**Background**

Small households want one compact appliance for waffles and other hot snacks, and they want to wash the baking surfaces in the sink. We need a mains sandwich maker with removable plates. The first plates bake waffles, and plates for other snacks will be sold later. During a bake the user turns the whole closed appliance over, so that the batter fills both sides. We make small household appliances and expect to sell 60,000 a year.

**Goals**

- Bake two waffles at once, each at least 70 x 85 mm, evenly browned on both faces.
- Be ready to bake within 4 minutes.
- Let the user carry and turn it with one hand; the grip needs 80 mm of width for four fingers.
- Stand without rocking on either face, and stand upright for storage.
- Open by at least 90 degrees and stay open unheld.
- Let plates be changed without tools, with a thumb force of at most 15 N. A plate must stay in place whichever way up it is.

**Constraints**

- Closed size: at most 330 x 170 x 115 mm, over everything that stands out, including the cord's exit.
- Mass: at most 1.5 kg without the cord.
- Supply: 230 V, 50 Hz, earthed CEE 7/7 plug, at most 800 W, so that it can share a socket strip.
- A hand may lean on the closed appliance with 100 N. With the base held, the handle of the open lid may be pushed back with 20 N.
- It meets batter spills, steam and greasy hands.
- It must meet IEC 60335-1 and 60335-2-9, and must stay safe if its temperature control fails.
- Our moulds can have one side slide at most. Assembly is by hand at benches.

## Design

**What turning it over demands**

Each face is in turn the top and the bottom. Both halves therefore need a heater, a stand and a plate lock that works upside down. The loads are 100 N on the closed faces and 20 N at the handle of the open lid. The handle is about 270 mm from the hinge, so that small push becomes the hinge's worst case.

**Waffles in line**

Two waffles side by side need 2 x 70 mm, 6 mm between them, about 19 mm of plate margin and 9 mm of shell. That is 174 mm, over the 170 mm limit before the cord is counted. In line, the plate is 117 x 180 mm with two pockets of 98 x 80 mm. The shell is 126 mm wide, and the plate ends 221 mm from the heel. The remaining 78 mm of a 299 mm length forms a loop handle with an opening of 92 x 40 mm at the joint.

**Three stands**

Four feet on a moulded face would rock. Each face gets three points: a silicone foot 176 mm from the heel, and the two ends of a bar at 28.5 mm. All touch at 51 mm from the joint, which makes 102 mm closed. For storage it stands on a ridge at the heel of each shell. Their outer edges are 69 mm apart, so it tips at about 13 degrees (atan 34.5/145).

On three points alone, 100 N at the handle's tip would turn the appliance with about 11 N·m, against less than 1 N·m from its weight. Each half therefore has two stops of glass-filled nylon at the handle's corners, 281 mm from the heel and 47 mm to each side of the middle. They end 0.8 mm short of the table, so that they can't make it rock. Each is held by a screw from inside the handle; phenolic legs of 29 mm would break too easily.

**Heat through a plate that comes out**

A heater cast into the plate gives the best contact, but every plate would need a mains connector that survives washing. Instead, a 6.5 mm tubular hairpin stays in each half and is pressed into grooves on the plate's back. Each is 350 W, which is 151 ohms (230²/350) and about 5.7 W/cm².

The hot tube outgrows the aluminium by about 0.6 mm over its 140 mm legs. The grooves are therefore 7.5 mm wide and open at their ends, and the cold ends pass through the tray in 10 mm slots. Two stainless straps press the tube home with about 5 N at each of four wings. With the plate out, their claws hold the tube.

The plate is die-cast A380 with 1.8 mm walls and a PTFE coat. Its studs are cored from behind to keep the walls even. The seats stay bare, to take up heat.

**Two controls in each half**

One thermostat for both halves cannot see the other plate, and the two differ as the appliance is turned. Each half has its own 180 °C disc and, beside it, a one-shot 240 °C fuse. Each is pressed on the plate by a leaf spring with about 5 N. The lid is fed through the base's fuse. There is no switch; the plug serves. A neon lamp across the lid's heater shows when that half is heating.

**Keeping batter from the wiring**

A pressed aluminium tray, 0.8 mm thick, lies behind each plate. Its well holds the heater, and a dam round the well stands about 1.4 mm proud against spills. Covers close the wiring room at both ends.

The leads cross the hinge in a coiled steel guard 3 mm from the pivot line, where opening the lid hardly changes their length. The model still has an open coil, which IEC 60335-1 doesn't allow as protection for wiring. Before release it must be wound close, turn on turn, over the leads' insulating sleeve. A silicone filler shuts the slot through which the guard is laid in.

**Shells that stay hard when hot**

The tray may reach 170 °C, so a cheap thermoplastic would creep at its ledges. The shells are phenolic, 2.5 mm thick, compression moulded and sprayed red. Phenolic is brittle, so the shells have no snap hooks of their own; screws cut their thread in cored bosses. The heel covers hold the hot tongues of the plates and are PPS-GF40.

Each shell has one cross hole, which uses up its slide: the cord's in the base, the latch pin's in the lid. Moulded hinge knuckles would need more slides. The hinge is therefore four stamped S355 leaves, 2 mm thick, on two shoulder rivets. Two pads on the heels meet at 100 degrees.

**Locks for plate and lid**

The plate's rear tongues slide into hoods, and its front snaps under a sprung PPS catch. The catch overlaps the ledge by 2.2 mm and travels 3 mm. Its spring has 5.5 working turns of 0.5 mm wire and gives 0.8 N/mm from 3.5 mm of preload, so 2.8 N at rest and 5.2 N at full travel. One of 1.6 N/mm would take the plate's release to 15.5 N, over the 15 N allowed. A screw at each end would be cheaper, but needs a tool. A side clip keeps a released plate from dropping out of the upper half.

A nylon latch swings round the handle's tip and hooks over a ledge of the base. A bead that catches it by 0.8 mm keeps it from swinging off. It turns on a 3 x 40 mm grooved pin.

**Making and buying**

- Phenolic and silicone pieces are compression moulded, with draft and, apart from the shells' cross holes and the feet's soft barbs, straight pulls.
- Stand bars, handle stops, catches, latch, lens, heel covers and cord clamp are injection moulded.
- Leaves, straps, sensor springs and clips come from progressive dies; those of hard strip keep bend radii of six thicknesses.
- Trays are pressed first and pierced afterwards, so that the holes stay true.
- Heaters, discs, fuses, lamp, wire guard, latch pin, plug and screws are bought.

**Order of assembly**

1. Fit feet, stand bars, handle stops and shields to both shells, lens and lamp to the lid, and cord and clamp to the base.
2. Build each tray with its heater, straps and sensors, then wire the two as a pair with the guard on their leads.
3. Lay in hinge leaves, trays and side clips, press in the fillers, and screw down the heel covers.
4. Load the catches and springs into the handle covers and screw these down.
5. Set the hinge rivets, drive the latch pin, click in the plates, and test earth, insulation and power.

**Check against the brief**

- Waffle size: met, 98 x 80 mm at the rim and about 95 x 77 mm at the floor.
- Even browning: likely missed. The discs sit under the front waffle. In the browning half of a bake the heel row is estimated at about 150 °C, against 170 °C or more in the front pocket, so it bakes paler. The causes are 30 mm cold ends, which protect the terminals, and a setting well below the fuse's. The heater's wire must be wound closer toward the heel, by as much as test bakes show; the tube runs hotter there.
- Heating up: to be tested; estimated at 2.4 to 3 minutes.
- Grip: met, 92 mm in the opening and 84 mm between the handle's stops.
- Stands: met, three points on each face and two heel ridges.
- Opening: met, 100 degrees. The open lid's weight lies about 24 mm behind the heel and the base's about 145 mm ahead of it. Their mean is some 30 mm inside the stand bar; with the base plate out, about 0.2 kg at 102 mm from the bar, some 17 mm are left.
- Plate change: no tool is needed, and hooks at both ends hold the plate either way up. The thumb force is met by estimate: the spring takes 4.6 N where the hook lets go, and the plate, pressed against the hook by the straps and sensor springs, adds friction. At 0.2 on both faces of the hook, which bears about 16 of their 30 N, release takes 4.6 + 6.4 = 11 N. So soft a spring returns a greasy catch less surely, so both the push and the return are to be tested.
- Size: met, 299 x 150 x 102 mm. The cord guard alone adds 16.5 mm of width.
- Mass: met by estimate, about 1.36 kg against 1.5 kg; the first samples are to be weighed.
- Power: met, 700 W, or 735 W with heaters 5% over, against 800 W.
- Spills, steam and greasy hands: not shown. The tray's slots and sensor holes open into the wiring room, so insulation must be tested after spills and steam; if it fails, they need seals. Grip, latch and catch are to be tried with greasy hands.
- 100 N on the closed faces: the plates' feet stand over the shell's ledges, and one front foot taking it all sees about 11 MPa (100 N on 9 mm²). The shell faces and the handle's stops are to be tested. Tipping is met by estimate. The faces round off 11 mm beyond the stops at the handle's tip, 12 mm behind the stand bar, and 5 mm outside the line from bar to stop. There 100 N turns the appliance with 1.1, 1.2 and 0.5 N·m, and its weight of 13.3 N holds it down with 1.9, 1.6 (13.3 N x 121 mm) and 0.7 N·m.
- 20 N on the open lid: the pads are 30 mm from the pivot, so they see 180 N and each hinge about 100 N. Bending and twist together take a leaf to about 145 MPa, against a yield of 355 MPa. The phenolic bosses are to be tested.
- Standards and failed control: to be tested, above all finger access, touch temperatures, terminals and cord pull. After a fuse opens, the catch's hook may soften, but that half no longer heats by then. Whether it still holds the hot plate is open; if it doesn't, the hook must be of steel.

Two more weak spots are mine. The handle cover has a bridge only 3 mm wide behind the catch; its stress under the thumb's push must be worked out before release. The straps touch a tube near 500 °C and may lose force over their life, the rear one in each half sooner once the wire is wound closer there. Strip of 301 keeps its spring only to about 300 °C, so they must change to a nickel alloy such as X-750 unless their wings are measured cooler.

**Pale waffles**

The model below still lacks the closer winding. It holds up release until test bakes have set it.

design.py (build123d, millimetres) builds the pieces and their assembly, and ends with product, the parts list, where each made piece names the folder of its shop programs. Its other words: bodies: what moves as one, the first standing still; joins: how the copies of a body hold; joints: a tree, each at 0 in the pose drawn; after: joints that move first; holds_by: the pair that keeps a setting, or hand, or load; lifted: off the floor for this move; stops: copies that meet at the end of a range; springs: their two ends; cables: drawn only; order: each copy with the way it comes from, and how far; show: about six seconds of the product at work; comes_out: pulls right out; beside: lies by the product; bends: pressed aside as the other moves; in_place: wound, tied or threaded where it sits; limbs: a latch, tab or flap that bends as part of its piece; yearly: how many are made in a year; spec: the ratings, loads, sizes and flows of such a product; turn: leaves its place by turning. Part 1 of 2:

FILE: design.py
"""Each half is drawn in one frame: X across, Y from the heel to the handle, Z outward from where the plates meet."""
from functools import cache
from math import asin, atan2, cos, hypot, pi, radians, sin, sqrt, tan

from build123d import *


# Shells
LENGTH, HALF, FACE, STAND, WALL, DRAFT, PLAY = 299, 63, 45.5, 51, 2.5, 1.5, 0.3
RIM, RIM_R, SEAM, GAP_END, HEEL_R = 9, 1.5, 0.4, 229.5, 14
FORM = [(0, 56, 34.5), (1, 58, 37), (3.5, 60, 37.5), (7, 61, 37), (9, 62.5, 43), (17, HALF, FACE),  # y, half width, height
        *((y, HALF, FACE) for y in (32, 55, 110, 160, 192, 209)), (224, HALF, 38), (243, 62.5, 29), (264, 62, 22.5),
        (281, 56, 19.5), (291.5, 46.5, 18), (297, 35.5, 17), (298.5, 25, 12.5), (LENGTH, 15, 8)]
ARCH = [(0, 0), (0.01, 0.3), (0.03, 0.67), (0.18, 0.95), (0.53, 1), (0.9, 1)]  # in from the side and up, in heights
OVAL = [(1, 0), (1, 0.45), (0.78, 0.92), (0.3, 1)]  # a quarter of the grip opening
GRIP_Y, GRIP_W, GRIP_H, GRIP_FLARE, GRIP_R = 262, 92, 40, 6, 2.5
FOOT_Y, FOOT_D, FOOT_T, STEM_D = 176, 21, 2.5, 6
BAR_Y, BAR_W, BAR_MID, BAR_RISE, BAR_END, EAR_X, EAR_Z, LEG_Z = 28.5, 9, 48.5, (28, 42), 55, 66.5, 35, 27
CUP_D, CUP_Z = 6.6, 40.5  # seat of the stand bar's spigot
PROP_D, PROP_SEAT, PROP_GAP, PROPS = 9.5, 21, 0.8, [(s * 47, 281) for s in (1, -1)]  # stops at the handle's corners, just clear of the table
LENS_Y, LENS_W, LENS_H = 60, 30, 13
LENS_SEAT, LENS_T, LENS_RIM, LENS_HOLES, LAMP_L = 35, 1.5, 2, 33, 21
BOSS, PILOT, CLEAR, HEAD = 8.5, 3.2, 3.9, 7.2  # for 3.5 thread-cutting screws
SMALL_BOSS, SMALL_PILOT, SMALL_CLEAR = 7, 2.6, 3.4  # for 2.9 thread-cutting screws
# Hinge and latch
PIVOT_Y, HEEL_SLOPE, LEAF_T, LUG_R, LUG_LEAN, LEAF_X, LEAF_GAP = 21.5, 54, 2, 6.5, 11, 59.5, 0.2
OPENING, STOP_W, LEAF_R = 100, 36, 1.5 * LEAF_T
SHOULDER_D, TAIL_D, DOME_D, DOME_H, SET_D, SET_H = 5, 4, 9, 2, 6, 1
OUTER_EYE, INNER_EYE, NECK = SHOULDER_D + 0.15, TAIL_D + 0.1, LEAF_T + 2 * LEAF_GAP
LATCH_W, RECESS_Y, NOSE_Y, LIP_Z, KNUCKLE_R = 31, 289, 296.8, 16.7, 4.5
AXLE_Y, AXLE_Z, AXLE_D, AXLE_L, LATCH_SWING = LENGTH - KNUCKLE_R, 11.5, 3, 40, 189  # grooved pin ISO 8742
LEDGE_Z, BEAD_Y, BEAD_Z, BARB, BRIDGE_T, LIP_BEND, THUMB_Z, LATCH_PRELOAD = 12.3, 294, 13.5, 0.8, 1.6, 11, 21.5, 0.1
# Baking plates
PLATE_W, PLATE_L, PLATE_Y, SKIRT, CAST = 117, 180, 131, 8.5, 1.8
REAR, FRONT = PLATE_Y - PLATE_L / 2, PLATE_Y + PLATE_L / 2
TABS = [(1, 212.5, 17, 63, 5), (-1, 199.5, 11, 63, 5), (-1, 215, 12, 61, 0.5)]  # side, y, length, reach, top
TAB_RIBS, TAB_PITCH, DRIP_X, DRIP_W, DRIP_L, DRIP_Z = 9, 1.6, 44, 26, 6, 2
WAFFLE_W, WAFFLE_L, WAFFLE_PITCH, FLOOR, STUD, STUD_PITCH, STUDS = 98, 80, 86, 8, 12.5, 18, (5, 4)
TONGUE_X, TONGUE_W, TONGUE_L, HOOK_Z, LIFT_TILT, PLATE_TILT, PLATE_DRAW = 20, 12, 4, 6, 12, 19.5, 40
FLOAT = 0.2  # a plate rides on its sprung heater, this far from its hooks one way and from its feet's seats the other
SEAT_W, SEAT_Z, GROOVE_D, PLATE_FEET_Y, LEDGE_W, NOTCH = 8, 11.8, 7.5, (54, 215), 20, 0.8
CATCH_W, CATCH_L, CATCH_Y, CATCH_BACK, WING, TRAVEL, HOOK_L, RIDGE_Y, WAY_R = 24, 14, FRONT + 3, 11.5, 3, 3, 2.5, 9, 4
SPRING_D, SPRING_WIRE, SPRING_L, SPRING_Z, SPRING_BOX = 5.5, 0.5, 10.5, 8.7, 9.4  # 5.5 working turns, 14 long when free
SPRING_Y = CATCH_Y + RIDGE_Y + TRAVEL
COVER_T, COVER_Z, COVER_SEAT, POST_X = 2.3, 0.6, 6.5, 30
# Heating and wiring
TRAY_W, TRAY_T, TRAY_Z, TRAY_R, TRAY_ENDS, TRAY_SEAT_X = 118, 0.8, 13.5, 2.4, (33, CATCH_Y), 57
TRAY_BACK = TRAY_Z + TRAY_T
WELL_W, WELL_L, WELL_R, WELL_Y, WELL_Z, DAM_Z, WELL_RUN, DAM_RUN = 66, 161, 7, 130, 19.5, 11, 5.4, 3.7
WELL_BACK = WELL_Z + TRAY_T
TUBE_D, TUBE_Z, TUBE_R, LEG_X, CROSS_Y, COLD_Y, COLD_RISE, COLD_L, TERMINAL_L = 6.5, 13.3, 10, 27, 196, 55.5, 70, 20, 8
COLD_PIN, CUT_OUT = 30, 180  # unheated length at each end of the tube; the thermostat's setting in deg C
SLOT_W, SLOT_L, SLOT_Y = TUBE_D + 1, 10, COLD_Y - 2.3  # the hot heater grows toward the heel
STRAP_Y, STRAP_W, STRAP_FOOT, STRAP_RIVETS, RIVET_HOLE, STRIP_T, STRIP_R = (79, 182), 7, 9, 9, 3.1, 0.4, 2.4
STAT_Y, STAT_D, STAT_H, STAT_HOLES, STAT_CAP, STAT_EAR, STAT_TABS, STAT_TOP = 156, 16, 12, 24, 3, 0.8, 9, 19  # KSD301, raised cap
SENSOR_W, SENSOR_REACH, SENSOR_X, LOOM_Y, EARTH_Y, EARTH_HOLE = 22, 36, 11.5, 62, 102, 4.5
SENSORS = [(s * SENSOR_X, STAT_Y) for s in (1, -1)]  # the thermal fuse, then the thermostat
STOP_D, STOP_TAIL, STOP_HEAD, STOP_HEAD_H, STOP_SET, STOP_LIFT = 4, 3, 7, 1.2, 4.5, 1.8  # stop rivet
SLEEVE_D, CLIP_T, CLIP_W, CLIP_REACH, CLIP_SQUEEZE, STRAP_SQUEEZE = 5, 0.5, 7, 7.5, 0.03, 0.15
STRAP_PRELOAD, SENSOR_PRELOAD, CLIP_PRELOAD = 1.8, 2.5, 0.3  # bent so much further than they sit
CLAW_ROOM = 0.7  # a strap's claws stand off the seated heater, and close on it as it rises
SHIELD_W, SHIELD_L, SHIELD_R, SHIELD_T, SHIELD_Y, SHIELD_Z, SHIELD_HOLES, SHIELD_WINDOW = 80, 108, 8, 0.5, 140, 33.5, 50, 22
CORD_D, CORD_Y, CORD_Z, GUARD_D, GUARD_SEAT = 6.5, 18.5, 24, 10, (57.5, 61)  # cord 3 x 0.75 mm2
CLAMP_X, CLAMP_Y, CLAMP_Z, CLAMP_T, CLAMP_HOLES = 28, 24, 24, 3, 16
CONDUIT_Y, CONDUIT_D, CONDUIT_WIRE, CONDUIT_Z, BELL_D = 24.5, 7, 0.6, 16, 9.5  # here the guard keeps its length as the lid opens
BELL = [(BELL_D / 2, CONDUIT_Z), (BELL_D / 2, RIM + PLAY + COVER_T + 1.3), (CONDUIT_D / 2, RIM + PLAY + COVER_T)]
FILLER_W, FILLER_SQUEEZE = 15, 0.3
SIDE_T, SIDE_W, SIDE_R = 0.3, 6.5, 1.8
SCREW_X, HEEL_SCREW_Y, TRAY_SCREW_Y, FRONT_SCREW_Y = 47, 27, 46, 200
# Middle lines of the bent strips, from the face that they lie on
WRAP, PLATE_SIDE, SENSOR_STEP = (SLEEVE_D + CLIP_T) / 2, PLATE_W / 2 - SCREW_X, WELL_Z - SEAT_Z - STAT_CAP - STAT_EAR - STRIP_T / 2
HUG, TUBE_UP, WING_L = (TUBE_D + STRIP_T) / 2 - STRAP_SQUEEZE, WELL_Z - TUBE_Z, LEG_X - STRAP_FOOT
WING_RISE = atan2(TUBE_UP - STRIP_T / 2, WING_L) - asin(HUG / hypot(TUBE_UP - STRIP_T / 2, WING_L))
CLAW = (LEG_X + HUG + CLAW_ROOM, TUBE_UP + HUG * tan(pi / 8))
STRAP_WING = [(STRAP_FOOT, STRIP_T / 2), (CLAW[0], STRIP_T / 2 + (CLAW[0] - STRAP_FOOT) * tan(WING_RISE)), CLAW, (CLAW[0] - 1.5, CLAW[1] + 1.5)]
SENSOR_SPRING = [(-5, STRIP_T / 2), (5, STRIP_T / 2), (18, SENSOR_STEP), (SENSOR_REACH + 16, SENSOR_STEP)]
SENSOR_HOLES = [*((0, s * STRAP_RIVETS / 2, RIVET_HOLE) for s in (1, -1)), (SENSOR_REACH, 0, STAT_D + 0.5),
                *((SENSOR_REACH + s * STAT_HOLES / 2, 0, RIVET_HOLE) for s in (1, -1))]
CLIP_TOP, CLIP_TURN = SLEEVE_D / 2 + WRAP - CLIP_SQUEEZE, CLIP_REACH + WRAP * tan(pi / 8)
SLEEVE_CLIP = [(-4, CLIP_T / 2), (CLIP_REACH - WRAP, CLIP_T / 2), (CLIP_REACH - WRAP, CLIP_TOP), (CLIP_TURN, CLIP_TOP), (CLIP_TURN + 2, CLIP_TOP - 2)]
SIDE_CLIP = [(-3.8, SIDE_T / 2), (PLATE_SIDE + 0.8, SIDE_T / 2), (PLATE_SIDE + 0.3, 8.5), (PLATE_SIDE - NOTCH - 0.5, 10.8), (PLATE_SIDE + 2.2, 14.7)]
# Screw places
HEEL_SCREWS = [(s * SCREW_X, HEEL_SCREW_Y) for s in (1, -1)]
REAR_SCREWS = [(s * SCREW_X, TRAY_SCREW_Y) for s in (1, -1)]
FRONT_SCREWS = [(s * SCREW_X, FRONT_SCREW_Y) for s in (1, -1)]
COVER_SCREWS = [(s * 40, 231) for s in (1, -1)]
SHIELD_SCREWS = [(s * SHIELD_HOLES / 2, SHIELD_Y) for s in (1, -1)]
LENS_SCREWS = [(s * LENS_HOLES / 2, LENS_Y + CLIP_REACH) for s in (1, -1)]
CLAMP_SCREWS = [(CLAMP_X, CLAMP_Y + s * CLAMP_HOLES / 2) for s in (1, -1)]
SENSOR_ROOTS = [(x, y - SENSOR_REACH) for x, y in SENSORS]
RIVETS = [(x + s * STRAP_RIVETS / 2, y) for x, y in [(0, y) for y in STRAP_Y] + SENSOR_ROOTS for s in (1, -1)]
LOOM_SCREW = (-CLIP_REACH, LOOM_Y)
TRAY_HOLES = [(REAR_SCREWS + FRONT_SCREWS, CLEAR), (RIVETS, RIVET_HOLE), ([LOOM_SCREW], SMALL_CLEAR),
              ([(0, EARTH_Y)], EARTH_HOLE), (SENSORS, STAT_D + 1)]
TRAY_SLOTS = [*((s * LEG_X, SLOT_Y, SLOT_L, SLOT_W) for s in (1, -1)),  # for the heater's cold ends
              *((x, y + STAT_HOLES / 2 - 2, 10, STOP_D + 2 * PLAY) for x, y in SENSORS)]  # for the stop rivets
TONGUE_END = CONDUIT_Y + BELL_D / 2
TRAY_SIDE = [(8, TONGUE_END, 1.5), (8, TRAY_ENDS[0], 1.5), *((TRAY_W / 2, y, 4) for y in TRAY_ENDS)]
TRAY_OUTLINE = TRAY_SIDE + [(-x, y, r) for x, y, r in reversed(TRAY_SIDE)]
CUT, KEEP = Mode.SUBTRACT, Mode.INTERSECT


def block(x, y, w, l, z0, z1, r=0, taper=DRAFT):
    """A block of w x l at z0 that narrows toward z1; a negative taper widens it."""
    with BuildPart() as part:
        with BuildSketch(Plane((x, y, z0))):
            RectangleRounded(w, l, r) if r else Rectangle(w, l)
        extrude(amount=z1 - z0)
        if taper:
            draft(part.faces().filter_by(Plane.XY, reverse=True), Plane((x, y, z0), z_dir=(0, 0, z1 - z0)), taper)
    return part.part


def pegs(places, d, z0, z1, taper=DRAFT):
    """Round bosses or holes of diameter d at z0 that narrow toward z1."""
    height, planes = abs(z1 - z0), [Plane((x, y, z0), z_dir=(0, 0, z1 - z0)) for x, y in places]
    tip = d / 2 - height * tan(radians(taper))
    return [Solid.make_cone(d / 2, tip, height, p) if taper else Solid.make_cylinder(tip, height, p) for p in planes]


def outline(plane, corners):
    """A face through corners (u, v) or (u, v, radius)."""
    with BuildSketch() as sketch:
        Polygon(*[c[:2] for c in corners], align=None)
        for u, v, radius in (c for c in corners if len(c) == 3):
            fillet(sketch.vertices().sort_by_distance((u, v, 0))[0], radius)
    return plane * sketch.face()


def strip(middle, thickness, radius, width):
    """A bent strip along a middle line in XZ."""
    with BuildPart() as part:
        with BuildSketch(Plane.XZ):
            with BuildLine():
                FilletPolyline(*middle, radius=radius + thickness / 2)
            trace(line_width=thickness)
        extrude(amount=width / 2, both=True)
    return part.part


def smooth(points):
    spans = len(points) - 3
    return Edge.make_bspline(points, [0] * 3 + list(range(spans + 1)) + [spans] * 3, 3)


def mirrored(right):
    return smooth(right + [(-x, y) for x, y in reversed(right)])


def arch(half, high):
    """The cross-section of a shell."""
    return Wire([mirrored([(half - u * high, v * high) for u, v in ARCH]), Edge.make_line((-half, 0), (half, 0))])


@cache
def body(inset=0):
    """The shell's outer form, or the room that lies inset inside it."""
    guide, sections = smooth(FORM), []
    fine = [guide @ (k / 1500) for k in range(1501)]
    for y, half, high in [guide @ ((1 - cos(pi * k / 50)) / 2) for k in range(51)]:
        if inset:
            y = inset + y * (1 - 2 * inset / LENGTH)
            near = [(p, sqrt(inset**2 - (p.X - y) ** 2)) for p in fine if abs(p.X - y) < inset]
            half, high = min(p.Y - d for p, d in near), min(p.Z - d for p, d in near)
        sections.append(Plane.XZ.offset(-y) * arch(half, high))
    return Solid.make_loft(sections)


def grip(grow=0):
    """The flared opening of the loop handle."""
    rings = []
    for z in (-1, FACE):
        g = grow + z * tan(radians(GRIP_FLARE))
        halves = [mirrored([((GRIP_W / 2 + g) * u, s * (GRIP_H / 2 + g) * v) for u, v in OVAL]) for s in (1, -1)]
        rings.append(Pos(0, GRIP_Y, z) * Wire(halves))
    return Solid.make_loft(rings, ruled=True)


def heel(z, inset=0, slope=HEEL_SLOPE):
    """The place at height z on a slope through the pivot."""
    return PIVOT_Y - z / tan(radians(slope)) + inset / sin(radians(slope)), z


def across(corners, reach=2 * HALF):
    """A side outline drawn right across."""
    return Solid.extrude(outline(Plane.YZ.offset(-reach), corners), (2 * reach, 0, 0))


def under_rim():
    """All that lies below the shell's stepped rim."""
    return across([(-60, 35), heel(35), (*heel(RIM), HEEL_R), (GAP_END - 0.3, RIM, 4), (GAP_END + 0.3, SEAM, 2),
                   (LENGTH + 60, SEAM), (LENGTH + 60, -60), (-60, -60)])


def latch_notch(z):
    """The room for the latch's knuckle, from its pin to the height z. The open latch lies back on its outer edge."""
    return block(0, LENGTH, LATCH_W + 2 * PLAY, 2 * (LENGTH - RECESS_Y), AXLE_Z, z, taper=-1)


@cache
def shell_outside(lid):
    with BuildPart() as part:
        add(body())
        add(grip(), mode=CUT)
        fillet(part.edges(Select.LAST).filter_by(lambda e: e.bounding_box().min.Z > RIM), GRIP_R)
        with BuildSketch(Plane.XZ.offset(-FOOT_Y)):  # foot boss
            add(outline(Plane.XY, [(0, FACE - 2), (17, FACE - 2), (17, FACE - 0.8), (13, FACE + 0.6, 3), (12.3, STAND - 1, 1.2), (0, STAND - 1)]))
        revolve(axis=Axis((0, FOOT_Y, 0), (0, 0, 1)))
        add(pegs([(0, FOOT_Y)], FOOT_D + PLAY, STAND - FOOT_T, STAND, -DRAFT) + pegs([(0, FOOT_Y)], STEM_D, FACE, STAND, 0), mode=CUT)
        add(pegs([(0, BAR_Y)], CUP_D, CUP_Z, STAND, -DRAFT) + pegs([(0, BAR_Y)], SMALL_CLEAR, CUP_Z - 3, STAND, 0), mode=CUT)
        if lid:
            add(block(0, LENS_Y, LENS_W, LENS_H, FACE - 4, STAND, LENS_H / 2 - 0.1, -DRAFT), mode=CUT)
            add(latch_notch(FACE), mode=CUT)
        else:  # a finger scoop, and the bead that the latch hooks over
            recess = across([(RECESS_Y - 7, 25), (RECESS_Y, LEDGE_Z + 2), (RECESS_Y + 0.1, LEDGE_Z), (BEAD_Y - 3.3, LEDGE_Z), (BEAD_Y, BEAD_Z),
                             (BEAD_Y + 0.4, BEAD_Z), (NOSE_Y - 0.3, LEDGE_Z), (NOSE_Y, -1), (LENGTH + 5, -1), (LENGTH + 5, 25)])
            add(recess & block(0, LENGTH, LATCH_W + 2 * PLAY, 40, -2, 26, taper=-1), mode=CUT)
        add(under_rim(), mode=CUT)
        fillet(part.edges().filter_by(lambda e: e.length > PLATE_L and e.bounding_box().max.Z < RIM + 0.1), RIM_R)
        stop = across([heel(30, slope=OPENING / 2), heel(18, slope=OPENING / 2), (PIVOT_Y, 30)])
        add(stop & block(0, 1.9, STOP_W, 3, 30, 18))  # the two pads meet when the lid is open
        add(pegs(PROPS, PROP_D + 0.8, PROP_SEAT - 9, PROP_SEAT))  # flat seats for the handle's stops
    return part.part


@cache
def shell_room(lid):
    """The room inside a shell, less its bosses and ribs"""
    bosses = [(HEEL_SCREWS + REAR_SCREWS, TRAY_BACK + LEAF_T), (FRONT_SCREWS, TRAY_BACK), (COVER_SCREWS, COVER_SEAT)]
    small = [(SHIELD_SCREWS, SHIELD_Z)]
    if lid:
        small.append((LENS_SCREWS, LENS_SEAT))
    else:
        bosses.append((CLAMP_SCREWS, CLAMP_Z))
    with BuildPart() as part:
        add(body(WALL))
        add(grip(WALL), mode=CUT)
        solid = [block(0, 0, 2 * HALF, 8, RIM, STAND), *pegs([(0, BAR_Y)], CUP_D + 2 * WALL, CUP_Z - WALL, STAND, -DRAFT)]
        solid += [p for places, z in bosses for p in pegs(places, BOSS, z, STAND, -DRAFT)]
        solid += [p for places, z in small for p in pegs(places, SMALL_BOSS, z, STAND, -DRAFT)]
        solid += [block(x * 1.2, y, 16, 2, TRAY_BACK + 4, STAND, taper=-1) for x, y in HEEL_SCREWS + REAR_SCREWS + FRONT_SCREWS]
        # The tray lies on two ledges and a cross wall, which shut the wiring room and take the closing force
        solid += [block(s * (TRAY_SEAT_X + 5), sum(TRAY_ENDS) / 2, 10, TRAY_ENDS[1] - TRAY_ENDS[0], TRAY_BACK, STAND, taper=-0.6) for s in (1, -1)]
        solid.append(block(0, TRAY_ENDS[1] - 0.3, 2 * HALF, 2, TRAY_BACK, STAND, taper=-0.6))
        rail = SPRING_BOX / 2 + PLAY + 1  # the catch slides on two ribs and is guided between them; a third lies behind its spring
        solid += [block(x, CATCH_Y + PLAY + 10, 2, 20, z, STAND, taper=-0.6) for x, z in ((rail, HOOK_Z), (-rail, HOOK_Z), (0, CATCH_BACK + FLOAT))]
        solid += pegs([(-POST_X, RECESS_Y), (POST_X, RECESS_Y)], 4, COVER_Z + COVER_T, STAND, -DRAFT)  # rests for the handle cover
        solid += [block(s * (CATCH_W / 2 + WING + 1.5), SPRING_Y + 2, 2, 8, COVER_Z + COVER_T, STAND, taper=-0.6) for s in (1, -1)]
        solid.append(block(0, LENGTH - 5, LATCH_W + 10, 26, COVER_Z + COVER_T + PLAY if lid else LEDGE_Z - WALL, STAND, taper=-DRAFT))
        solid.append(block(0, NOSE_Y + 1, LATCH_W + 2 * WALL + 1, 2 * WALL + 2, -1, STAND, taper=-DRAFT))  # wall of the latch recess
        if not lid:  # the cord's saddle and the guard's seat
            solid.append(block(CLAMP_X, CLAMP_Y, 4, CLAMP_HOLES, CLAMP_Z + CORD_D - 0.75, STAND, taper=-DRAFT))
            solid.append(block(GUARD_SEAT[0] + 5, CORD_Y + 1, 9.6, 14, CORD_Z - 6.2, STAND, taper=-1))
        add(solid, mode=CUT)
        add([p for places, z in bosses for p in pegs(places, PILOT, z - 0.5, z + 13.5, 0.5)])
        add([p for places, z in small for p in pegs(places, SMALL_PILOT, z - 0.5, FACE - 1.8, 0.5)])
        add(pegs([(0, FOOT_Y)], FOOT_D, FACE - 5, STAND - FOOT_T - WALL, 10))
        add(pegs(PROPS, 6.4, 4, PROP_SEAT - WALL, 1) + pegs(PROPS, SMALL_CLEAR, 4, PROP_SEAT + 1, 0))  # for the screws of the handle's stops
        if lid:
            add(latch_notch(-1))
    return part.part


def cord_hole():
    """In the base's heel, away from the heat"""
    cord, far = [(CORD_Y, CORD_Z)], HALF + 12
    return [Plane.YZ * hole for hole in pegs(cord, GUARD_D, GUARD_SEAT[0] - 2, far, 0) + pegs(cord, GUARD_D + 4.5, GUARD_SEAT[1], far, -DRAFT)]


def pin_hole():
    """The latch pin is driven in from the cord's side; the hook's pull takes up its play"""
    return [Plane.YZ * hole for hole in pegs([(AXLE_Y, AXLE_Z + PLAY / 2)], AXLE_D + PLAY, AXLE_L / 2 + 1.5, -HALF - 12, 0)]

def make_shell(lid):
    with BuildPart() as part:
        add(shell_outside(lid))
        add(shell_room(lid), mode=CUT)
        add(pin_hole() if lid else cord_hole(), mode=CUT)
    return part.part


def make_lid_shell():
    return make_shell(True)


def make_base_shell():
    return make_shell(False)

def make_handle_cover():
    back = COVER_Z + COVER_T
    with BuildPart() as part:
        add(block(0, GAP_END + 40, 2 * HALF, 79, COVER_Z, back, taper=0))
        add(body(WALL + PLAY), mode=KEEP)
        add(block(0, FRONT + 7, TRAY_W, 13, COVER_Z, TRAY_Z - TRAY_T, 3))  # end wall, with returns that close the side gaps
        add(block(0, CATCH_Y + 10, TRAY_W - 2 * COVER_T, 20, back, TRAY_BACK, 1, -DRAFT), mode=CUT)
        # The spring's post, which stands on a rib of the shell, and the ways for the catch's wings and thumb ridge
        add(block(0, SPRING_Y + 1.5, SPRING_D, 4, back, CATCH_BACK + FLOAT, taper=0.6))
        add(block(0, CATCH_Y - 2, CATCH_W + 2 * WING + 2 * PLAY, 5, back, TRAY_BACK, taper=-1), mode=CUT)
        add(block(0, SPRING_Y - 10, CATCH_W + 2 * PLAY, 20, 0, TRAY_BACK, WAY_R, -0.6), mode=CUT)
        add(grip(WALL + PLAY), mode=CUT)
        add(block(0, LENGTH, LATCH_W + 8, 2 * (LENGTH - NOSE_Y + WALL + 0.5), 0, TRAY_Z, taper=-DRAFT), mode=CUT)
        add(pegs(COVER_SCREWS, HEAD + 4, back, COVER_SEAT))
        add(pegs(COVER_SCREWS, HEAD, COVER_SEAT - WALL, 0, -DRAFT) + pegs(COVER_SCREWS, CLEAR, 0, TRAY_Z, 0), mode=CUT)
    return part.part


def hood_rooms():
    """The pockets for the plate's tongues; the tray is their floor"""
    return [block(x, REAR, TONGUE_W + 1, 2 * TONGUE_L + 3, HOOK_Z - FLOAT, TRAY_BACK, taper=-3) for x in (-TONGUE_X, TONGUE_X)]


def guard_slot():
    """The wire guard is laid in from the cover's edge"""
    width = CONDUIT_D + PLAY
    return block(0, CONDUIT_Y + 15 - width / 2, width, 30, RIM, TRAY_BACK + 2, width / 2 - 0.1, -1)


HEEL_FACE = [heel(24, PLAY), (*heel(RIM + PLAY, PLAY), HEEL_R)]


def make_heel_cover():
    face, back, edge = RIM + PLAY, RIM + PLAY + COVER_T, REAR - 0.5
    with BuildPart() as part:
        add(across([*HEEL_FACE, (edge, face), (edge - 0.1, TRAY_Z - PLAY), (edge - 2, TRAY_Z - PLAY),
                    (edge - 2.1, back), (*heel(back, PLAY + COVER_T), HEEL_R - COVER_T), heel(25.8, PLAY + COVER_T), (heel(24, PLAY)[0] + 0.1, 25.8)]))
        add(body(WALL + PLAY), mode=KEEP)
        add([block(x, edge - 4, TONGUE_W + 6, 8, face, z, 1) for x in (-TONGUE_X, TONGUE_X) for z in (HOOK_Z - FLOAT - COVER_T, TRAY_Z - PLAY)])
        add(hood_rooms(), mode=CUT)
        add([block(s * (INNER_X - LEAF_T - PLAY + 6), PIVOT_Y + 2, 12, 2 * LUG_R + 4, 0, STAND / 2, taper=-1) for s in (1, -1)], mode=CUT)
        add(pegs(HEEL_SCREWS, HEAD + 4, back - 1, TRAY_BACK))
        add(pegs(HEEL_SCREWS, HEAD, TRAY_BACK - 2, 0, -DRAFT) + pegs(HEEL_SCREWS, CLEAR, 0, STAND, 0), mode=CUT)
        add(guard_slot(), mode=CUT)
    return part.part


def guard_room():
    """What the wire guard fills, on one side of the joint."""
    return Pos(0, CONDUIT_Y) * turned((0, CONDUIT_Z), *BELL, (CONDUIT_D / 2, 0), (0, 0))


def make_slot_filler():
    """It shuts the heel cover's slot up to the wire guard; its flange is squeezed between the cover and the tray"""
    face, floor, start, edge = RIM + PLAY, TRAY_Z + FILLER_SQUEEZE, CONDUIT_Y + 1, REAR - 0.5
    guard = guard_room()
    with BuildPart() as part:
        add(block(0, (start + edge) / 2, CONDUIT_D + PLAY + 1.5 * FILLER_SQUEEZE, edge - start, floor, face, taper=1))
        add(block(0, (start + edge - 2.1) / 2, FILLER_W, edge - 2.1 - start, floor, face + COVER_T, taper=1))  # flange, behind the cover's lip
        add(guard, mode=CUT)
    return part.part


def saddle():
    """The shell's section under the stand bar."""
    return Solid.extrude(Plane.XZ.offset(-3 * STAND) * Face(arch(HALF, FACE)), (0, -6 * STAND, 0))


def web(thickness, z0, z1, corners):
    """A drafted web of the stand bar."""
    return Solid.extrude(outline(Plane.XZ.offset(-BAR_W), corners), (0, -2 * BAR_W, 0)) & block(0, 0, 3 * HALF, thickness, z0, z1, taper=1)


def make_stand_bar():
    root = BAR_END - 1.5
    with BuildPart() as part:
        with BuildSketch(Plane.XZ):
            add(outline(Plane.XY, [(0, EAR_Z), (EAR_X - 6, EAR_Z), (BAR_END, STAND, 1.5), (BAR_RISE[1], STAND, 10), (BAR_RISE[0], BAR_MID, 20), (0, BAR_MID)]))
        blank = extrude(amount=BAR_W, both=True)
        add(block(0, 0, 3 * HALF, BAR_W + 0.5, EAR_Z, STAND + 1, taper=1), mode=KEEP)
        add(block(EAR_X - 6, 0, 12, BAR_W + 2, EAR_Z, EAR_Z + WALL, 3))  # ear, with a rib above it and a leg against the shell's side
        add(web(2, EAR_Z, STAND, [(root, EAR_Z + 1), (EAR_X - 1, EAR_Z + 1), (EAR_X - 1.2, EAR_Z + WALL + 1), (root, STAND - 1)]))
        add(web(4.4, EAR_Z, LEG_Z - 1, [(root, EAR_Z), (root, LEG_Z), (HALF, LEG_Z), (EAR_X, EAR_Z)]))
        add(saddle(), mode=CUT)
        add(Pos(Z=-WALL) * blank & block(43, 0, 21, BAR_W - 4.4, EAR_Z, STAND, 1), mode=CUT)  # cored
        mirror(about=Plane.YZ)
        add(pegs([(0, 0)], CUP_D - PLAY, BAR_MID - 1, CUP_Z))
        add(pegs([(0, 0)], SMALL_PILOT, CUP_Z, STAND, 0), mode=CUT)
    return part.part


def make_handle_stop():
    """Drawn from its seat on the shell, and cored from the table's side"""
    high = STAND - PROP_GAP - PROP_SEAT
    with BuildPart() as part:
        add(pegs([(0, 0)], PROP_D, 0, high))
        add(pegs([(0, 0)], SMALL_PILOT, 0, high, 0) + pegs([(0, 0)], 4.2, high, 9), mode=CUT)
    return part.part


def make_foot():
    neck, rim = -FOOT_T - WALL, FOOT_D / 2
    with BuildPart() as part:
        with BuildSketch(Plane.XZ):
            add(outline(Plane.XY, [(0, 0), (rim, 0, 0.8), (rim, -FOOT_T), (STEM_D / 2, -FOOT_T), (STEM_D / 2, neck),
                                   (STEM_D / 2 + 0.7, neck), (STEM_D / 2 + 0.7, neck - 0.6), (2, neck - 3), (0, neck - 3)]))
            with Locations((rim - 2, 0.1)):
                Circle(0.5, mode=CUT)  # ring groove
        revolve(axis=Axis.Z)
        Hole(0.7, 0.8)
    return part.part


def make_lens():
    top, round_end = FACE + 0.5, LENS_H / 2
    with BuildPart() as part:
        # A narrow flange, with its ears away from the heater's ends
        add(block(0, 0, LENS_W + 2 * LENS_RIM, LENS_H + 2 * LENS_RIM, LENS_SEAT, LENS_SEAT - LENS_T, round_end + LENS_RIM - 0.1))
        add(block(0, CLIP_REACH, LENS_HOLES + 8, 8, LENS_SEAT, LENS_SEAT - LENS_T, 3))
        add(block(0, 0, LENS_W, LENS_H, LENS_SEAT, top, round_end - 0.1, 1))
        fillet(part.edges().group_by(Axis.Z)[-1], 0.7)
        add(block(0, 0, LENS_W - 2 * LENS_T, LENS_H - 2 * LENS_T, LENS_SEAT - LENS_T, top - LENS_T, round_end - LENS_T - 0.1, 1), mode=CUT)
        add(pegs([(x, y - LENS_Y) for x, y in LENS_SCREWS], SMALL_CLEAR, 0, top, 0), mode=CUT)
        dimples = [p.position for p in HexLocations(0.9, 15, 5) if Vector(max(abs(p.position.X) - LENS_W / 2 + round_end, 0), p.position.Y).length < round_end - 1.9]
        add(pegs([(p.X, p.Y) for p in dimples], 1.3, top, top - 0.25, 60), mode=CUT)  # diffusing texture
    return part.part


def make_latch():
    """Drawn about its pin, which is tight in the knuckle and turns in the lid. The barb is drawn into the bead by its preload."""
    barb, throat, inner, tip = BEAD_Z - BARB - LATCH_PRELOAD, BEAD_Z + 0.2, LENGTH - BRIDGE_T, RECESS_Y + 1
    side = [(LENGTH, LIP_Z - KNUCKLE_R), (LENGTH, 0.7 - LIP_Z, 5),
            (tip + 2.6, 0.7 - LIP_Z, 1), (tip + 2.2, -THUMB_Z, 0.8), (tip, -THUMB_Z, 0.8),  # thumb ridge
            (tip, -barb - 0.6), (BEAD_Y - 2.8, -barb), (BEAD_Y - 2.2, -barb), (BEAD_Y, -throat), (inner, -throat, 2.5), (inner, AXLE_Z)]
    with BuildPart() as part:
        with BuildSketch():
            add(outline(Plane.XY, [(y - AXLE_Y, z - AXLE_Z, *r) for y, z, *r in side]))
            with Locations((0, LIP_Z - KNUCKLE_R - AXLE_Z)):
                Circle(KNUCKLE_R)
        extrude(amount=LATCH_W / 2)
        draft(part.faces().filter_by(Plane.XY, reverse=True), Plane.XY, 0.6)
        add(pegs([(0, 0)], AXLE_D - 0.05, 0, LATCH_W / 2, -0.6), mode=CUT)  # tightest at the pin's grooves
        mirror(about=Plane.XY)
    return part.part


def rounded(solid, end=0):
    """The solid with the edges of its lowest (0) or highest (-1) face rounded for casting."""
    return solid.fillet(0.8, solid.edges().group_by(Axis.Z)[end])


def make_baking_plate():
    """Two waffle pockets with studs that are cored from behind"""
    back, waffles = FLOOR + CAST, [PLATE_Y + s * WAFFLE_PITCH / 2 for s in (-1, 1)]
    grid = GridLocations(STUD_PITCH, STUD_PITCH, *STUDS).locations
    stud = rounded(block(0, 0, STUD, STUD, FLOOR, 2, 2.5, 15))
    hollow = rounded(block(0, 0, STUD - CAST - 1, STUD - CAST - 1, back, 2 + CAST, 2, 15))
    waffle = rounded(block(0, 0, WAFFLE_W, WAFFLE_L, 0, FLOOR, 5, 10) - [place * stud for place in grid], -1)
    pans = [block(0, y, WAFFLE_W + 2 * CAST, WAFFLE_L + 2 * CAST, 1, back, 6.5, 10) for y in waffles]
    moat = rounded(block(0, PLATE_Y, PLATE_W - 2 * CAST, PLATE_L - 2 * CAST, SKIRT, CAST, 2.5, 4) - pans)
    claw = STRAP_W / 2 + 1.5
    spans = [(COLD_Y, STRAP_Y[0] - claw), (STRAP_Y[0] + claw, waffles[0] + WAFFLE_L / 2 - 1), (waffles[1] - WAFFLE_L / 2 + 1, STRAP_Y[1] - claw)]
    seats = [(s * LEG_X, (a + b) / 2, SEAT_W, b - a) for s in (1, -1) for a, b in spans]
    seats += [(s * STUD_PITCH / 2, CROSS_Y, SEAT_W, SEAT_W) for s in (1, -1)] + [(x, y, STAT_D - 1, SEAT_W) for x, y in SENSORS]
    skirt, foot, ledge = PLATE_W / 2 - CAST, TRAY_Z - FLOAT, CATCH_Y - PLAY
    with BuildPart() as part:
        add(rounded(block(0, PLATE_Y, PLATE_W, PLATE_L, SKIRT, 0, 4, 2)))
        add([block(s * (reach - 4), y, 8, l, SKIRT, top, 1, 2) for s, y, l, reach, top in TABS])
        ribs = [(TABS[0][3] + 0.2, TABS[0][1] + p.position.Y) for p in GridLocations(0, TAB_PITCH, 1, TAB_RIBS)]
        add(pegs(ribs, 1, SKIRT, 0, -2), mode=CUT)  # grip on the lifting tab
        add(block(PLATE_W / 2, FRONT_SCREW_Y, 2 * NOTCH, SIDE_W + 1, HOOK_Z, -1, taper=-2), mode=CUT)  # notch for the side clip
        for s in (1, -1):
            add(block(s * DRIP_X, REAR, DRIP_W, 2 * DRIP_L, DRIP_Z, 0.2, 1, 2))  # drip lip, and the pad behind it
            add(block(s * DRIP_X, REAR + 2, DRIP_W, 5, DRIP_Z, SKIRT, 0, 2))
            add(block(s * TONGUE_X, REAR, TONGUE_W, 2 * TONGUE_L, SKIRT, HOOK_Z, 1.5, 3))
        add(block(0, FRONT, LEDGE_W, 2 * (ledge - FRONT), SKIRT, HOOK_Z, 0.5, 1))  # ledge for the catch, and its lead-in
        add(pans)
        add(moat, mode=CUT)
        add(across([(FRONT - CAST, SKIRT), (ledge, SKIRT), (FRONT + 0.4, SKIRT + 2.8), (FRONT - 1.2, SKIRT + 2.8)], LEDGE_W / 2 - 0.5))
        # Four feet stand over the shell's ledges; the front pair leads the plate in between its walls
        lead_in = outline(Plane.XZ.offset(-FRONT), [(skirt, SKIRT), (skirt + 3, SKIRT), (skirt + 2.8, foot - 1.6), (skirt + 1.4, foot), (skirt + 0.2, foot)])
        front_foot = Solid.extrude(lead_in, (0, -20, 0)) & block(0, PLATE_FEET_Y[1], 2 * HALF, 8, SKIRT, foot, taper=2)
        add([front_foot, front_foot.mirror(Plane.YZ), *(block(s * (skirt + CAST / 2), PLATE_FEET_Y[0], CAST, 12, SKIRT, foot, taper=2) for s in (1, -1))])
        add([block(*seat, back, SEAT_Z, 1, 3) for seat in seats])  # grooved seats for the heater, and pads for fuse and thermostat
        # The grooves are wider than the tube and open at their ends, so that it stays on their floors as it grows
        bed = TUBE_Z + (GROOVE_D - TUBE_D) / 2
        add([Plane.ZX * groove for groove in pegs([(bed, LEG_X), (bed, -LEG_X)], GROOVE_D, REAR, CROSS_Y, 0)], mode=CUT)
        add([Plane.YZ * groove for groove in pegs([(CROSS_Y, bed)], GROOVE_D, -LEG_X, LEG_X, 0)], mode=CUT)
        add([Pos(0, y) * cut for y in waffles for cut in (waffle, *(place * hollow for place in grid))], mode=CUT)
    return part.part


def make_plate_catch():
    """Drawn from its front stop"""
    waist, top, scoop, end = HOOK_Z - FLOAT, COVER_Z + COVER_T + 0.1, HOOK_Z - 2, CATCH_L - HOOK_L
    with BuildPart() as part:
        add(block(0, end - CATCH_L / 2, CATCH_W + 2 * WING, CATCH_L, waist, top, taper=1))
        add(block(0, 2, CATCH_W + 4 * WING, 4, waist, top, taper=1))  # stop lugs
        add(block(0, RIDGE_Y - 12.5, CATCH_W, 20, scoop, 0, taper=-1), mode=CUT)  # the thumb lies here and pushes the ridge
        add(block(0, RIDGE_Y - 1.25, CATCH_W - 2 * WAY_R, 2.5, top, COVER_Z - 0.2, 0.5, 1))
        add(across([(-HOOK_L - 0.4, waist - 0.1), (-HOOK_L - 0.4, 0), (-HOOK_L + 3.6, 0)], CATCH_W / 2), mode=CUT)  # lead-in ramp
        add(block(0, end / 2, SPRING_BOX, end, waist, CATCH_BACK, taper=0.6))
        add(block(0, SPRING_Y - CATCH_Y - SPRING_L + 10, SPRING_D + 2 * PLAY, 20, waist, TRAY_Z, taper=-0.6), mode=CUT)
        add(block(0, RIDGE_Y + 5, SPRING_D + 2 * PLAY, 10, waist, 0, taper=-0.6), mode=CUT)  # clears the spring's post
    return part.part


def make_catch_spring():
    with BuildPart() as part:
        Cylinder(SPRING_D / 2, SPRING_L, align=(Align.CENTER, Align.CENTER, Align.MIN))
        Hole(SPRING_D / 2 - SPRING_WIRE)
    return part.part


def tray_sheet():
    """A reflecting well for the heater, a dam round it against spills, and a flat rim"""
    x, y, crest = WELL_W / 2 - WELL_R, WELL_L / 2 - WELL_R, WELL_R + WELL_RUN
    middle = [(u, z + TRAY_T / 2) for u, z in ((0, WELL_Z), (WELL_R, WELL_Z), (crest, DAM_Z), (crest + DAM_RUN, TRAY_Z), (70, TRAY_Z))]
    with BuildPart() as part:
        add(Pos(x, y / 2) * strip(middle, TRAY_T, TRAY_R, y))
        revolve(part.faces().sort_by(Axis.Y)[-1], Axis((x, y, 0), (0, 0, 1)), 90)
        add(Pos(x / 2, y) * Rot(Z=90) * strip(middle, TRAY_T, TRAY_R, x))
        add(block(x / 2, y / 2, x, y, WELL_Z, WELL_BACK, taper=0))
        mirror(about=Plane.YZ)
        mirror(about=Plane.XZ)
    return Pos(0, WELL_Y) * part.part


def make_heater_tray():
    with BuildPart() as part:
        add(tray_sheet())
        with BuildSketch():
            add(outline(Plane.XY, TRAY_OUTLINE))
            for x, y, length, width in TRAY_SLOTS:
                with Locations((x, y)):
                    SlotOverall(length, width, 90, mode=CUT)
        extrude(amount=STAND, mode=KEEP)
        add([p for places, d in TRAY_HOLES for p in pegs(places, d, 0, STAND, 0)], mode=CUT)
    return part.part


def make_heater_strap():
    """A leaf spring whose wings press the heater into the plate's seats; with the plate off, its claws grip the heater"""
    with BuildPart() as part:
        add(strip([(-x, z) for x, z in reversed(STRAP_WING)] + STRAP_WING, STRIP_T, STRIP_R, STRAP_W))
        with GridLocations(STRAP_RIVETS, 0, 2, 1):
            Hole(RIVET_HOLE / 2)
    return part.part


def make_sensor_spring():
    """It presses the cap of the fuse or the thermostat on the plate, and lifts the plate when the catch is drawn"""
    with BuildPart() as part:
        add(strip(SENSOR_SPRING, STRIP_T, STRIP_R, SENSOR_W))
        add([p for x, y, d in SENSOR_HOLES for p in pegs([(x, y)], d, -1, STAND, 0)], mode=CUT)
    return part.part


STOP_GRIP = STAT_EAR + STRIP_T
STOP_Z = SEAT_Z + STAT_CAP + STOP_GRIP
STOP_NECK = WELL_BACK + STOP_LIFT - STOP_Z


def make_stop_rivet(tail=None):
    """It rides in a slot of the tray, and its head behind the tray is a sensor's lift stop. With a tail length, as headed"""
    end = [(STOP_TAIL / 2, -STOP_GRIP), (STOP_SET / 2, -STOP_GRIP), (STOP_SET / 2, -STOP_GRIP - SET_H), (0, -STOP_GRIP - SET_H)]
    top = STOP_NECK + STOP_HEAD_H
    with BuildPart() as part:
        with BuildSketch(Plane.XZ):
            Polygon((0, top), (STOP_HEAD / 2, top), (STOP_HEAD / 2, STOP_NECK), (STOP_D / 2, STOP_NECK), (STOP_D / 2, 0), (STOP_TAIL / 2, 0),
                    *([(STOP_TAIL / 2, -tail), (0, -tail)] if tail else end), align=None)
        revolve(axis=Axis.Z)
    return part.part


def make_sleeve_clip():
    with BuildPart() as part:
        add(strip(SLEEVE_CLIP, CLIP_T, CLIP_T, CLIP_W))
        Hole(SMALL_CLEAR / 2)
    return part.part


def make_side_clip():
    """Its nose hooks into the plate's notch, and keeps a released plate from dropping out."""
    with BuildPart() as part:
        add(strip(SIDE_CLIP, SIDE_T, SIDE_R, SIDE_W))
        Hole(CLEAR / 2)
    return part.part

def make_heat_shield():
    with BuildPart() as part:
        with BuildSketch():
            RectangleRounded(SHIELD_W, SHIELD_L, SHIELD_R)
            with GridLocations(SHIELD_HOLES, 0, 2, 1):
                Circle(SMALL_CLEAR / 2, mode=CUT)
            with Locations((0, STAT_Y - SHIELD_Y)):
                SlotCenterToCenter(2 * SENSOR_X, SHIELD_WINDOW, mode=CUT)  # for the push-on ends of fuse and thermostat
        extrude(amount=SHIELD_T)
    return part.part


LUG_ROOT = TRAY_BACK - LEAF_R
LUG_Y, LUG_W = PIVOT_Y + LUG_ROOT * tan(radians(LUG_LEAN)), 2 * LUG_R / cos(radians(LUG_LEAN))
INNER_X, LEAF_FOOT, LEAF_END = LEAF_X - LEAF_T - LEAF_GAP, 10, TRAY_SCREW_Y + 5

def hinge_leaf(x, bore):
    """A leaf whose lug has its outer face at x."""
    bend_x, start = x - LEAF_T - LEAF_R, LUG_Y - LUG_W / 2
    with BuildPart() as part:
        with BuildSketch(Plane.XY.offset(TRAY_BACK)):  # foot
            near, far = SCREW_X - LEAF_FOOT / 2, SCREW_X + LEAF_FOOT / 2
            add(outline(Plane.XY, [(near, start), (bend_x, start), (bend_x, start + LUG_W), (far, start + LUG_W), (far, LEAF_END), (near, LEAF_END)]))
            with Locations((SCREW_X, HEEL_SCREW_Y), (SCREW_X, TRAY_SCREW_Y)):
                Circle(CLEAR / 2, mode=CUT)
        extrude(amount=LEAF_T)
        revolve(part.faces().sort_by(Axis.X)[-1], Axis((bend_x, 0, LUG_ROOT), (0, 1, 0)), 90)
        with BuildSketch(Plane.YZ.offset(x)):
            with Locations((PIVOT_Y, 0)):
                Circle(LUG_R)
                Rectangle(2 * LUG_R, 20, -LUG_LEAN, align=(Align.CENTER, Align.MIN))
                Circle(bore / 2, mode=CUT)
            split(bisect_by=Plane.XZ.offset(-LUG_ROOT), keep=Keep.TOP)
        extrude(amount=-LEAF_T)
    return part.part


def make_outer_hinge_leaf():
    return mirror(hinge_leaf(LEAF_X, OUTER_EYE), Plane.YZ)


def make_inner_hinge_leaf():
    return hinge_leaf(INNER_X, INNER_EYE)


def make_hinge_rivet(tail=None):
    """Drawn from its shoulder, as set; with a tail length, as headed."""
    end = [(TAIL_D / 2, -LEAF_T), (SET_D / 2, -LEAF_T), (SET_D / 2, -LEAF_T - SET_H), (0, -LEAF_T - SET_H)]
    with BuildPart() as part:
        with BuildSketch(Plane.XZ):
            with BuildLine():
                Polyline((DOME_D / 2, NECK + 0.5), (DOME_D / 2, NECK), (SHOULDER_D / 2, NECK), (SHOULDER_D / 2, 0), (TAIL_D / 2, 0),
                         *([(TAIL_D / 2, -tail), (0, -tail)] if tail else end), (0, NECK + DOME_H))
                TangentArc((0, NECK + DOME_H), (DOME_D / 2, NECK + 0.5), tangent=(1, 0))
            make_face()
        revolve(axis=Axis.Z)
    return part.part


def make_cord_clamp():
    with BuildPart() as part:
        add(block(0, 0, 8, CLAMP_HOLES + 8, CLAMP_T, 0, 3))
        add(block(0, 0, 2, CORD_D + 1, CLAMP_T, CLAMP_T + 0.6, taper=30))  # tooth
        add(pegs([(0, s * CLAMP_HOLES / 2) for s in (1, -1)], CLEAR, 0, CLAMP_T, 0), mode=CUT)
    return part.part


# Bought parts
def turned(*profile):
    return revolve(outline(Plane.XZ, profile), Axis.Z)


def make_screw(d, length, head, high, point=0):
    tip = [(d / 2, point - length), (0.1 * d, -length)] if point else [(d / 2, -length)]
    return turned((0, high), (head / 2, high, high / 2), (head / 2, 0), (d / 2, 0), *tip, (0, -length))


def make_nut(d, flats, high):
    with BuildPart() as part:
        with BuildSketch():
            RegularPolygon(flats / 2, 6, major_radius=False)
            Circle(d / 2, mode=CUT)
        extrude(amount=high)
    return part.part


def terminal(side, along=COLD_L + TERMINAL_L):
    """A place on the heater's cold end."""
    return side * LEG_X, COLD_Y - along * cos(radians(COLD_RISE)), TUBE_Z + along * sin(radians(COLD_RISE))


def make_heater():
    """It lies under both waffles. Its cold pins reach through the two end bends into the plate's seats, which keep seals and leads cool."""
    with BuildPart() as part:
        with BuildLine() as path:
            FilletPolyline(terminal(1, COLD_L), terminal(1, 0), (LEG_X, CROSS_Y, TUBE_Z), (0, CROSS_Y, TUBE_Z), radius=TUBE_R)
        end = Plane(terminal(1, COLD_L), z_dir=Vector(terminal(1)) - Vector(terminal(1, 0)))
        with BuildSketch(end):
            Circle(TUBE_D / 2)
        sweep(path=path.line)
        add(Solid.make_cylinder(1.25, TERMINAL_L, end))
        mirror(about=Plane.YZ)
    return part.part


def make_thermostat():
    with BuildPart() as part:
        add(block(0, 0, 7, STAT_HOLES + 7, STAT_CAP, STAT_CAP + STAT_EAR, 3, 0))
        add(pegs([(0, 0)], STAT_D, 0, STAT_H, 0))
        add([block(s * STAT_TABS / 2, 0, 0.5, 4.8, STAT_H, STAT_TOP, taper=0) for s in (1, -1)])  # 4.8 push-on tabs
        add(pegs([(0, s * STAT_HOLES / 2) for s in (1, -1)], RIVET_HOLE, 0, STAT_H, 0), mode=CUT)
    return part.part


def make_thermal_fuse():
    """A one-shot disc in the same KSD301 housing."""
    return make_thermostat()


def make_latch_pin():
    end, r = AXLE_L / 2, AXLE_D / 2  # its three grooves are left out
    return turned((0, -end), (r, -end, 0.4), (r, end, 0.4), (0, end))


def make_wire_guard():
    """An open coil, drawn as a tube; its belled ends lie behind the heel covers."""
    outside = BELL + [(r, -z) for r, z in reversed(BELL)]
    return turned(*outside, *[(r - CONDUIT_WIRE, z) for r, z in reversed(outside)])


def make_neon_lamp():
    return turned((0, -5), (2.3, -5, 2), (2.3, 6), (SLEEVE_D / 2, 6), (SLEEVE_D / 2, LAMP_L), (0, LAMP_L))


def make_ring_terminal():
    with BuildPart() as part:
        add(pegs([(0, 0)], 8, 0, 0.8, 0))
        add([block(0, -6, 3.5, 8, 0, 0.8, taper=0), block(0, -11, 3.5, 6, 0, 3, taper=0)])
        Hole(2.15)
    return part.part


def make_cord_guard():
    neck, bore = GUARD_SEAT[0] - GUARD_SEAT[1], CORD_D / 2
    return turned((bore, neck - 2.5), (GUARD_D / 2 - 0.5, neck - 2.5), (GUARD_D / 2 + 0.8, neck), (GUARD_D / 2, neck), (GUARD_D / 2, 0),
                  (GUARD_D / 2 + 2, 0), (GUARD_D / 2 + 2, 3), (GUARD_D / 2 + 0.5, 4), (bore + 1, 22), (bore, 22))


PLUG_D, PLUG_L = 36.5, 55  # CEE 7/7: pins 4.8 x 19, 19 apart, earth contacts at both sides and in a hole 10 off the middle


def make_plug():
    with BuildPart() as part:
        add(turned((0, 0), (PLUG_D / 2, 0), (PLUG_D / 2, 20, 2), (9, 34, 8), (5, PLUG_L), (0, PLUG_L)))
        add(pegs([(-9.5, 0), (9.5, 0)], 4.8, 0, -19, 0))
        add([block(0, s * PLUG_D / 2, 4.5, 4.5, 0, 17, taper=0) for s in (1, -1)] + pegs([(0, 10)], 5.5, 0, 19, 0), mode=CUT)
        add([block(s * PLUG_D / 2, 0, 4, 3.5, 0, 18, taper=0) for s in (1, -1)], mode=CUT)  # guide grooves
    return part.part


# Places
BASE = Plane((0, 0, 0), x_dir=(0, 1, 0), z_dir=(1, 0, 0)).location
LID = Rot(Z=180) * BASE
HALVES, OVER, ALONG_X = (BASE, LID), Rot(X=180), Plane.YZ.location
COIL = Vector(105, 140, CORD_D / 2)
PLUG_AT = COIL + (60, 40, (PLUG_D - CORD_D) / 2)
CASE_SCREWS = [(HEEL_SCREWS, TRAY_BACK - 2), (REAR_SCREWS + FRONT_SCREWS[1:], TRAY_Z), (FRONT_SCREWS[:1], TRAY_Z - SIDE_T), (COVER_SCREWS, COVER_SEAT - WALL)]
TRAY_RIVETS = [(x, y, WELL_Z - STRIP_T) for x, y in RIVETS] + [(x, y - STAT_HOLES / 2, SEAT_Z + STAT_CAP) for x, y in SENSORS]
LOOM_Z, LAMP_Z = WELL_BACK + SLEEVE_D / 2, LENS_SEAT - LENS_T - SLEEVE_D / 2

if __name__ == "__main__":
    handle_cover, heel_cover, stand_bar, foot = make_handle_cover(), make_heel_cover(), make_stand_bar(), make_foot()
    handle_stop = make_handle_stop()
    plate, catch, spring, side_clip = make_baking_plate(), make_plate_catch(), make_catch_spring(), make_side_clip()
    tray, heater, strap, shield, sleeve_clip = make_heater_tray(), make_heater(), make_heater_strap(), make_heat_shield(), make_sleeve_clip()
    sensor_spring, thermostat, fuse, stop_rivet, filler = make_sensor_spring(), make_thermostat(), make_thermal_fuse(), make_stop_rivet(), make_slot_filler()
    outer_leaf, inner_leaf, hinge_rivet, ring = make_outer_hinge_leaf(), make_inner_hinge_leaf(), make_hinge_rivet(), make_ring_terminal()
    case_screw, small_screw = make_screw(3.5, 13, 6.6, 2.9, 2.8), make_screw(2.9, 9.5, 5.5, 2.4, 2.3)
    m3_screw, m3_nut, m4_screw, m4_nut = make_screw(3, 6, 5.6, 2.4), make_nut(3, 5.5, 2.4), make_screw(4, 8, 8, 3.1), make_nut(4, 7, 3.2)
    washer, grip_l = turned((2.15, 0), (4, 0), (4, 0.5), (2.15, 0.5)), TRAY_T + STRIP_T
    rivet = turned((0, 1.8), (1.75, 1.8, 2.4), (2.6, 0), (1.5, 0), (1.5, -grip_l), (2.6, -grip_l), (1.75, -grip_l - 1.8, 2.4), (0, -grip_l - 1.8))
    assembly = Compound(children=[
        BASE * make_base_shell(),  # Base shell-1
        LID * make_lid_shell(),  # Lid shell-1
        *[h * handle_cover for h in HALVES],  # Handle cover
        *[h * heel_cover for h in HALVES],  # Heel cover
        *[h * filler for h in HALVES],  # Slot filler
        *[h * Pos(0, BAR_Y) * stand_bar for h in HALVES],  # Stand bar
        *[h * Pos(x, y, PROP_SEAT) * handle_stop for h in HALVES for x, y in PROPS],  # Handle stop
        *[h * Pos(0, FOOT_Y, STAND) * foot for h in HALVES],  # Foot
        LID * Pos(0, LENS_Y) * make_lens(),  # Lens-1
        LID * Pos(0, AXLE_Y, AXLE_Z) * ALONG_X * make_latch(),  # Latch-1
        LID * Pos(0, AXLE_Y, AXLE_Z) * ALONG_X * make_latch_pin(),  # Latch pin-1
        *[h * outer_leaf for h in HALVES],  # Outer hinge leaf
        *[h * inner_leaf for h in HALVES],  # Inner hinge leaf
        *[h * Pos(INNER_X, PIVOT_Y) * ALONG_X * hinge_rivet for h in HALVES],  # Hinge rivet
        *[h * plate for h in HALVES],  # Baking plate
        *[h * Pos(0, CATCH_Y) * catch for h in HALVES],  # Plate catch
        *[h * Pos(0, SPRING_Y, SPRING_Z) * Rot(X=90) * spring for h in HALVES],  # Catch spring
        *[h * Pos(*FRONT_SCREWS[0], TRAY_Z) * OVER * side_clip for h in HALVES],  # Side clip
        *[h * tray for h in HALVES],  # Heater tray
        *[h * heater for h in HALVES],  # Heater
        *[h * Pos(0, y, WELL_Z) * OVER * strap for h in HALVES for y in STRAP_Y],  # Heater strap
        *[h * Pos(x, y, WELL_Z) * Rot(X=180, Z=-90) * sensor_spring for h in HALVES for x, y in SENSOR_ROOTS],  # Sensor spring
        *[h * Pos(x, y + STAT_HOLES / 2, STOP_Z) * stop_rivet for h in HALVES for x, y in SENSORS],  # Stop rivet
        *[h * Pos(place) * OVER * rivet for h in HALVES for place in TRAY_RIVETS],  # Strap rivet
